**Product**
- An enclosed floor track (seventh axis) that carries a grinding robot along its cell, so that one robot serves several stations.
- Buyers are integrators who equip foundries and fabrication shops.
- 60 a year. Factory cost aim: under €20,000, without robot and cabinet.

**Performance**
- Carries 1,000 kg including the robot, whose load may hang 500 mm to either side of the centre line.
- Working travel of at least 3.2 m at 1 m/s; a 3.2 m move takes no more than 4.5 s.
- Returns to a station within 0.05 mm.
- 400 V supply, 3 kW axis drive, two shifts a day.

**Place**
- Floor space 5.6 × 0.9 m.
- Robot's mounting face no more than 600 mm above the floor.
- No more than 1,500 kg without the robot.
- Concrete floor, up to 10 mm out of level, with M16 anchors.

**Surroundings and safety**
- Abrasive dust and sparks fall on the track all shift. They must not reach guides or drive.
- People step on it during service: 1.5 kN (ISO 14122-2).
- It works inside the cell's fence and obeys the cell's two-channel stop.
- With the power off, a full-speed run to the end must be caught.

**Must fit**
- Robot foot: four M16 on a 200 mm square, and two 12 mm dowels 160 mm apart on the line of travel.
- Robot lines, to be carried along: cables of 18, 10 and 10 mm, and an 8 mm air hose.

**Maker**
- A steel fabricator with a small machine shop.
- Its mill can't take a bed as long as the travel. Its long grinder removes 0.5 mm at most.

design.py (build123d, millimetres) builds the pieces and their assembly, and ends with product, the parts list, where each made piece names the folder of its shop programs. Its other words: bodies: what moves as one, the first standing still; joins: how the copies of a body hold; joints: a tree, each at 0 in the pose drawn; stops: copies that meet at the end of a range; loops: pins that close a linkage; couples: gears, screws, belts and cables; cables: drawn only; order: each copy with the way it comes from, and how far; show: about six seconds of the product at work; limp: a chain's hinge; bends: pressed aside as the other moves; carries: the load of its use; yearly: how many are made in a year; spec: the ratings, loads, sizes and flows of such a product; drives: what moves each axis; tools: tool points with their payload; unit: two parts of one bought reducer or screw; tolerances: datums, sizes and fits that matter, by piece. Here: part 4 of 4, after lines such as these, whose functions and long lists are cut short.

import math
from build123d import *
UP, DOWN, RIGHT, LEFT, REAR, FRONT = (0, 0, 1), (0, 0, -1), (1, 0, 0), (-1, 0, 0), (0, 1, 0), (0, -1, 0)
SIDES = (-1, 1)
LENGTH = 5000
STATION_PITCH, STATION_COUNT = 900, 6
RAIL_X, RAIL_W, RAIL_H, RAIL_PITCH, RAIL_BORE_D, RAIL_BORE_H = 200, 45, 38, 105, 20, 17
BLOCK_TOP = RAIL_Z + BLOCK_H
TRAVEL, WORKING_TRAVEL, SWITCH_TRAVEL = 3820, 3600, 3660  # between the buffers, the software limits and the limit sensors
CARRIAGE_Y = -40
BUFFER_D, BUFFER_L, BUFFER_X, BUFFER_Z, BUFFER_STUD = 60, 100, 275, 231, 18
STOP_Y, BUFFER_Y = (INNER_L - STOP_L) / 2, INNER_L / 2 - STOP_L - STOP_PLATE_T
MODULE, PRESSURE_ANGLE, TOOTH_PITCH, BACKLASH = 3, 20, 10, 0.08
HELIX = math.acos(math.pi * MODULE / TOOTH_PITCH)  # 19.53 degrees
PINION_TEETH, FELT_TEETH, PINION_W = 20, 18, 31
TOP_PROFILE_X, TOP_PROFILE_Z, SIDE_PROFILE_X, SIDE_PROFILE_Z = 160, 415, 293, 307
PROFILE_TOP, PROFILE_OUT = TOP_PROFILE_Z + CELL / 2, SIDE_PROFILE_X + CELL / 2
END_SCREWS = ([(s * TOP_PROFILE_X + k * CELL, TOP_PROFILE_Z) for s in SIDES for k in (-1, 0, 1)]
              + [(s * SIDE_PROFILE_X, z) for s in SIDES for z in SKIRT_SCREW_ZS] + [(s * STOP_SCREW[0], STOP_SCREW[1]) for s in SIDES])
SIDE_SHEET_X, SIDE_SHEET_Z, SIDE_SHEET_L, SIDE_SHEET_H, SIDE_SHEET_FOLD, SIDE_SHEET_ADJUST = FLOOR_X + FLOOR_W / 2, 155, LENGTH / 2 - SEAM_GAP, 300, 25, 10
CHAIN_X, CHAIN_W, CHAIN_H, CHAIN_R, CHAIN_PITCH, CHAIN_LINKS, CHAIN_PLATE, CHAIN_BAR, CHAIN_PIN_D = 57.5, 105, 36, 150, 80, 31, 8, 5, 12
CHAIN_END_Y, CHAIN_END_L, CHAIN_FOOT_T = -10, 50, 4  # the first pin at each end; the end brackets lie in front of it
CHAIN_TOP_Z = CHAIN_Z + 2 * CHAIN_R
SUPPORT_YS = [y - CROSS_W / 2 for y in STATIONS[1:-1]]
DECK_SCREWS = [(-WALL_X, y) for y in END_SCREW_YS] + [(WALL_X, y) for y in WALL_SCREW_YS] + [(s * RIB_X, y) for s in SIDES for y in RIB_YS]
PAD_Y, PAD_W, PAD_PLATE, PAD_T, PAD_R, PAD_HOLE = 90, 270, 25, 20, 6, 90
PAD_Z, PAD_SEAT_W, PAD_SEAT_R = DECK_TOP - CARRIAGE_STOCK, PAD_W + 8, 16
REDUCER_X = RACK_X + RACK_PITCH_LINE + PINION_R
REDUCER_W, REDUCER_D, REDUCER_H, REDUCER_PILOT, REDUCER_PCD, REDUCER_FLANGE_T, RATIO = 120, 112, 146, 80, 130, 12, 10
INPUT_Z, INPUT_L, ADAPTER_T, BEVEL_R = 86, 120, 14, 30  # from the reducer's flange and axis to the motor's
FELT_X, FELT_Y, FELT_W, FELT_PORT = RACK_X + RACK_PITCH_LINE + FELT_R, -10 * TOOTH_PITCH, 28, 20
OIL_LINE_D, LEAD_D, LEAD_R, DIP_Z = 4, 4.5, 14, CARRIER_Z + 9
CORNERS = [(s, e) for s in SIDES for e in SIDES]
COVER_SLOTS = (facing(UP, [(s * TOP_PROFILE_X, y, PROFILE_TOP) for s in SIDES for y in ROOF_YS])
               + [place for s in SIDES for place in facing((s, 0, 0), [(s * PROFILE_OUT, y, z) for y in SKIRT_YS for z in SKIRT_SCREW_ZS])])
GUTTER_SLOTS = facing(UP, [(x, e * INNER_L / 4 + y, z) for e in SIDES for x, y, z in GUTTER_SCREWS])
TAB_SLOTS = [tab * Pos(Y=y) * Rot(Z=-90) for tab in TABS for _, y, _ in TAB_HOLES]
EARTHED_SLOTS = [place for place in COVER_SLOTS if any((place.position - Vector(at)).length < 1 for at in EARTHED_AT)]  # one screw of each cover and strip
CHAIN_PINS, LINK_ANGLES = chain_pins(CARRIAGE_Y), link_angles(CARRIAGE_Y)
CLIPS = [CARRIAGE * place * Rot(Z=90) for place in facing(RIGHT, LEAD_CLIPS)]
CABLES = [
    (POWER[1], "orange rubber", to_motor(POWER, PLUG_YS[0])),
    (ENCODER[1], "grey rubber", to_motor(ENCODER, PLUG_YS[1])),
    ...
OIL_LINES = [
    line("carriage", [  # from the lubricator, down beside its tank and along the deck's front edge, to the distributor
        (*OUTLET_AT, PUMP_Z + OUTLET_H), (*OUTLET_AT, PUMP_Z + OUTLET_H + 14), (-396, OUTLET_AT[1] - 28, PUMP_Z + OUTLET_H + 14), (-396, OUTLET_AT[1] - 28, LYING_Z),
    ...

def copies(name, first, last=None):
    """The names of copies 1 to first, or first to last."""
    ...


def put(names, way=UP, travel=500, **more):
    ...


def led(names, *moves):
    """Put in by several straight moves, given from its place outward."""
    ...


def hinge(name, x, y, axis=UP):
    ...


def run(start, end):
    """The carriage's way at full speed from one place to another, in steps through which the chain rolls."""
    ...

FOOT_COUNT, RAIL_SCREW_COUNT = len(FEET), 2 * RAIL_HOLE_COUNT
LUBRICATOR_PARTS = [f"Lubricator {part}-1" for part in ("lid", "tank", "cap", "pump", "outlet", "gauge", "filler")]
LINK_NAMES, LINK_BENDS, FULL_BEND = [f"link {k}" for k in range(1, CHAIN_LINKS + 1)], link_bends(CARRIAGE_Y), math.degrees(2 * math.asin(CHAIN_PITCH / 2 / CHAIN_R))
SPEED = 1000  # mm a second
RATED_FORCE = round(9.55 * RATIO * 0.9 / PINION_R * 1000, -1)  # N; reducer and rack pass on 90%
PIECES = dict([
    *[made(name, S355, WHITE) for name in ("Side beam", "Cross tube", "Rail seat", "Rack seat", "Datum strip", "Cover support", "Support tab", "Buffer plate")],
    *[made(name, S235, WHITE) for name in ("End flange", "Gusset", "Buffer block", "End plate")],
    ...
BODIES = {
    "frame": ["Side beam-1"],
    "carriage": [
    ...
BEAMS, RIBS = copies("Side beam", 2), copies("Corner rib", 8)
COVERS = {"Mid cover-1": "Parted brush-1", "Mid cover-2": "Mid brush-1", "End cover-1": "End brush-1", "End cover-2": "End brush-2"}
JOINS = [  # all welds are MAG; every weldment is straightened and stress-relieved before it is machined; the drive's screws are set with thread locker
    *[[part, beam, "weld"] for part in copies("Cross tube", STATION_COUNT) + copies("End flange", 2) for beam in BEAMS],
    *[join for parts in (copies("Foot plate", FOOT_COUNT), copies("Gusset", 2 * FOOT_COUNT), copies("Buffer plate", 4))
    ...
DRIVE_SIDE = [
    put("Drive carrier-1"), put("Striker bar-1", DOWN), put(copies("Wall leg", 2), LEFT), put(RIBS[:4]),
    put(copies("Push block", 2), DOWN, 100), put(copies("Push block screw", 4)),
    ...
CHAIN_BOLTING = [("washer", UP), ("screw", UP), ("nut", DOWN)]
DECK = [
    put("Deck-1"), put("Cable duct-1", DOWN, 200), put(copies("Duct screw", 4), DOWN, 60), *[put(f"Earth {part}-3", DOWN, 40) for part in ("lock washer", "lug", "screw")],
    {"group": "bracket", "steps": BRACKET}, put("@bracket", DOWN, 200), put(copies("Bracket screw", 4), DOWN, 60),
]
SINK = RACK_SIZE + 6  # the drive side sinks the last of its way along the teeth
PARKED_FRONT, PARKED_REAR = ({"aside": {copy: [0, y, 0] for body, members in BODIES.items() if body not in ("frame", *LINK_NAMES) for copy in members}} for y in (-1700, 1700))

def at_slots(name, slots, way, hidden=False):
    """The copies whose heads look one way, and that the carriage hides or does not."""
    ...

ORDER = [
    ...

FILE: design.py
    put(copies("Support screw", 16), FRONT, 60),
    led(copies("Chain tray", 5), (0, 0, 290), (300, 0, 0), (0, 0, 300)), put(copies("Tray screw", 10), UP, 100),
    put("Chain foot-1"), *[put(copies(f"Chain {part}", 2), way, 30) for part, way in CHAIN_BOLTING],
    {"group": "drive side", "steps": DRIVE_SIDE}, led("@drive side", (0, -SINK * math.tan(HELIX), SINK), (0, 0, 500)),
    {"group": "sensors", "steps": [put("Sensor bracket-1"), put(copies("Sensor", 3), RIGHT, 100), put(copies("Sensor nut", 3), LEFT, 100), put(copies("Sensor nut", 4, 6), RIGHT, 100),
                                   put(copies("Lead clip", len(CLIPS)), RIGHT, 60), put(copies("Clip screw", 2, len(CLIPS) + 1), RIGHT, 60), put(copies("Clip nut", len(CLIPS)), LEFT, 60)]},
    led("@sensors", (12, 0, 0), (0, 0, 300)), put(copies("Sensor bracket screw", 2)),
    {"group": "slot side", "steps": [put("Slot carrier-1"), put("Striker bar-2", DOWN), put("Side wall-1", RIGHT), put(RIBS[4:])]}, put("@slot side"),
    put(copies("Block screw", 16)), put(copies("Motor plug", 2), REAR, 20),
    {"group": "deck", "steps": DECK}, put("@deck"), put(copies("Deck screw", len(DECK_SCREWS))), put(copies("Deck pin", 2)),
    *[{"put": [link], "in_place": "threaded"} for link in copies("Chain link", CHAIN_LINKS)],
    put(copies("Pad pin", 2)), put("Robot pad-1"), put(copies("Pad screw", 8)),
    put(["Lubricator stand-1", "Round lid-1", "Oil distributor-1"]), put(copies("Stand screw", 2) + copies("Lid screw", 2) + copies("Distributor screw", 2)),
    put(LUBRICATOR_PARTS, LEFT, 200), put(copies("Lubricator screw", 2), RIGHT, 60),
    put("End plate-1", FRONT), put(copies("End bolt washer", 4), FRONT), put(copies("End bolt", 4), FRONT),
    put(copies("Top profile", 2) + copies("Side profile", 2), REAR, LENGTH), put(copies("End screw", len(END_SCREWS)), FRONT),
    put(copies("Slot nut", len(COVER_SLOTS + GUTTER_SLOTS + TAB_SLOTS)), REAR, LENGTH),
    put(copies("Profile screw", 8), RIGHT, 40), put(copies("Profile screw", 9, len(TAB_SLOTS)), LEFT, 40),
    put("End plate-2", REAR), put(copies("End bolt washer", 5, 8), REAR), put(copies("End bolt", 5, 8), REAR),
    put(copies("End screw", len(END_SCREWS) + 1, 2 * len(END_SCREWS)), REAR),
    # Each sheet goes on and comes off by itself, with the side sheets off and the carriage run out of its way
    put("Gutter-1", RIGHT, **PARKED_REAR), put("Gutter-2", RIGHT, **PARKED_FRONT), put(copies("Gutter screw", 6), UP, 40),
    put(copies("Mid strip", 2), RIGHT, **PARKED_FRONT), put(copies("End strip", 2), RIGHT),
    *[step for k, (sheet, brush) in enumerate(COVERS.items(), 1) for step in (
        {"group": f"cover {k}", "steps": [put(sheet), put(brush, DOWN, 100)]}, put(f"@cover {k}", **PARKED_FRONT if sheet.startswith("Mid") else {}))],
    *[put(at_slots("Cover earth washer", EARTHED_SLOTS, way), way, 100) for way in (UP, RIGHT)],
    *[put(at_slots("Cover screw", COVER_SLOTS, way, hidden), way, 100, **PARKED_FRONT if hidden else {}) for hidden in (False, True) for way in (UP, LEFT, RIGHT)],
    put(copies("Side sheet", 2), LEFT), put(copies("Side sheet", 3, 4), RIGHT),
    *[put(copies(f"Side sheet {part}", *half), way, 100) for part in ("washer", "screw")
      for way, half in ((LEFT, (1, STATION_COUNT)), (RIGHT, (STATION_COUNT + 1, FOOT_COUNT)))],
]

product = {
    "name": "Enclosed robot floor track (seventh axis), 5 m",
    "yearly": 60,
    "pieces": PIECES,
    "bodies": BODIES,
    "joins": JOINS,
    "joints": [
        {"name": "travel", "type": "slide", "on": "frame", "moves": "carriage", "at": [-RAIL_X, CARRIAGE_Y, BLOCK_TOP],
            "axis": REAR, "range": [s * TRAVEL / 2 - CARRIAGE_Y for s in SIDES]},  # from buffer to buffer; the controller keeps 110 short of each
        hinge("pinion", REDUCER_X, 0), hinge("sun shaft", REDUCER_X, 0), hinge("motor shaft", REDUCER_X, -INPUT_L, FRONT), hinge("felt gear", FELT_X, FELT_Y),
        *[{"name": name, "type": "hinge", "on": before, "moves": name, "at": [CHAIN_X, pin.X, pin.Y], "axis": RIGHT, "range": [-bend, FULL_BEND - bend], "limp": True}
          for before, name, pin, bend in zip(["frame"] + LINK_NAMES, LINK_NAMES, CHAIN_PINS, LINK_BENDS)],
    ],
    "loops": [{"between": [LINK_NAMES[-1], "carriage"], "at": [CHAIN_X, CHAIN_END_Y + CARRIAGE_Y, CHAIN_TOP_Z], "axis": RIGHT}],
    "stops": [{"joint": "travel", "at": e * TRAVEL / 2 - CARRIAGE_Y, "between": ["Striker bar-1" if s < 0 else "Striker bar-2", buffer]}
              for (s, e), buffer in zip(CORNERS, copies("Buffer", 4))],
    "bends": [[brush, part] for brush in COVERS.values() for part in ("Chain bracket-1", "Cable hood-1")],
    "couples": [
        {"follows": "pinion", "drive": "travel", "ratio": 360 / (PINION_TEETH * TOOTH_PITCH), "between": ["Pinion-1", "Rack-2"], "unit": True},
        {"follows": "felt gear", "drive": "travel", "ratio": 360 / (FELT_TEETH * TOOTH_PITCH), "between": ["Felt gear-1", "Rack-2"], "unit": True},
        {"follows": "sun shaft", "drive": "pinion", "ratio": RATIO, "between": ["Reducer sun shaft-1", "Reducer planet-1"], "unit": True},
        {"follows": "motor shaft", "drive": "sun shaft", "ratio": -1, "between": ["Reducer input-1", "Reducer sun shaft-1"], "unit": True},
    ],
    "drives": [{"joint": "travel", "by": ["Motor stator-1", "Motor rotor-1"], "rated": RATED_FORCE, "peak": 3 * RATED_FORCE, "speed": SPEED, "brake": True}],
    "tools": [{"on": "Robot pad-1", "at": [0, CARRIAGE_Y + PAD_Y, PAD_Z + PAD_T], "payload_kg": 1000}],
    "carries": [{"on": ["Robot pad-1"], "newtons": 9810}],
    "cables": [{"d": d, "finish": finish, "through": way} for d, finish, way in CABLES + [(OIL_LINE_D, "#cdbf9c plastic", way) for way in OIL_LINES]],
    "order": ORDER,
    "tolerances": {"together": [["Deck", "Robot pad"]]},
    "show": run(CARRIAGE_Y, -WORKING_TRAVEL / 2) + run(-WORKING_TRAVEL / 2, WORKING_TRAVEL / 2),
    "spec": {
        "size": [LENGTH, 2 * (SIDE_SHEET_X + SIDE_SHEET_FOLD), None], "grams": 1415000, "volts": 400, "watts": 3000,
        "loads": [
            {"on": "Robot pad-1", "newtons": 5400, "way": REAR},  # the payload, braked with the drive's peak force
            {"on": "Robot pad-1", "newtons": 9810, "way": DOWN, "at": [-500, CARRIAGE_Y + PAD_Y, PAD_Z + PAD_T]},  # the robot reaches sideways, and tilts it with 5 kN m
            {"on": "Buffer plate-1", "newtons": 22000, "way": FRONT, "at": [-BUFFER_X, -BUFFER_Y, BUFFER_Z]},  # a buffer, squeezed by an unbraked run
            {"on": "Top profile-1", "newtons": 1500, "way": DOWN, "at": [-TOP_PROFILE_X, SUPPORT_YS[-1], PROFILE_TOP]},  # a step on the roof (ISO 14122-2)
        ],
    },
}
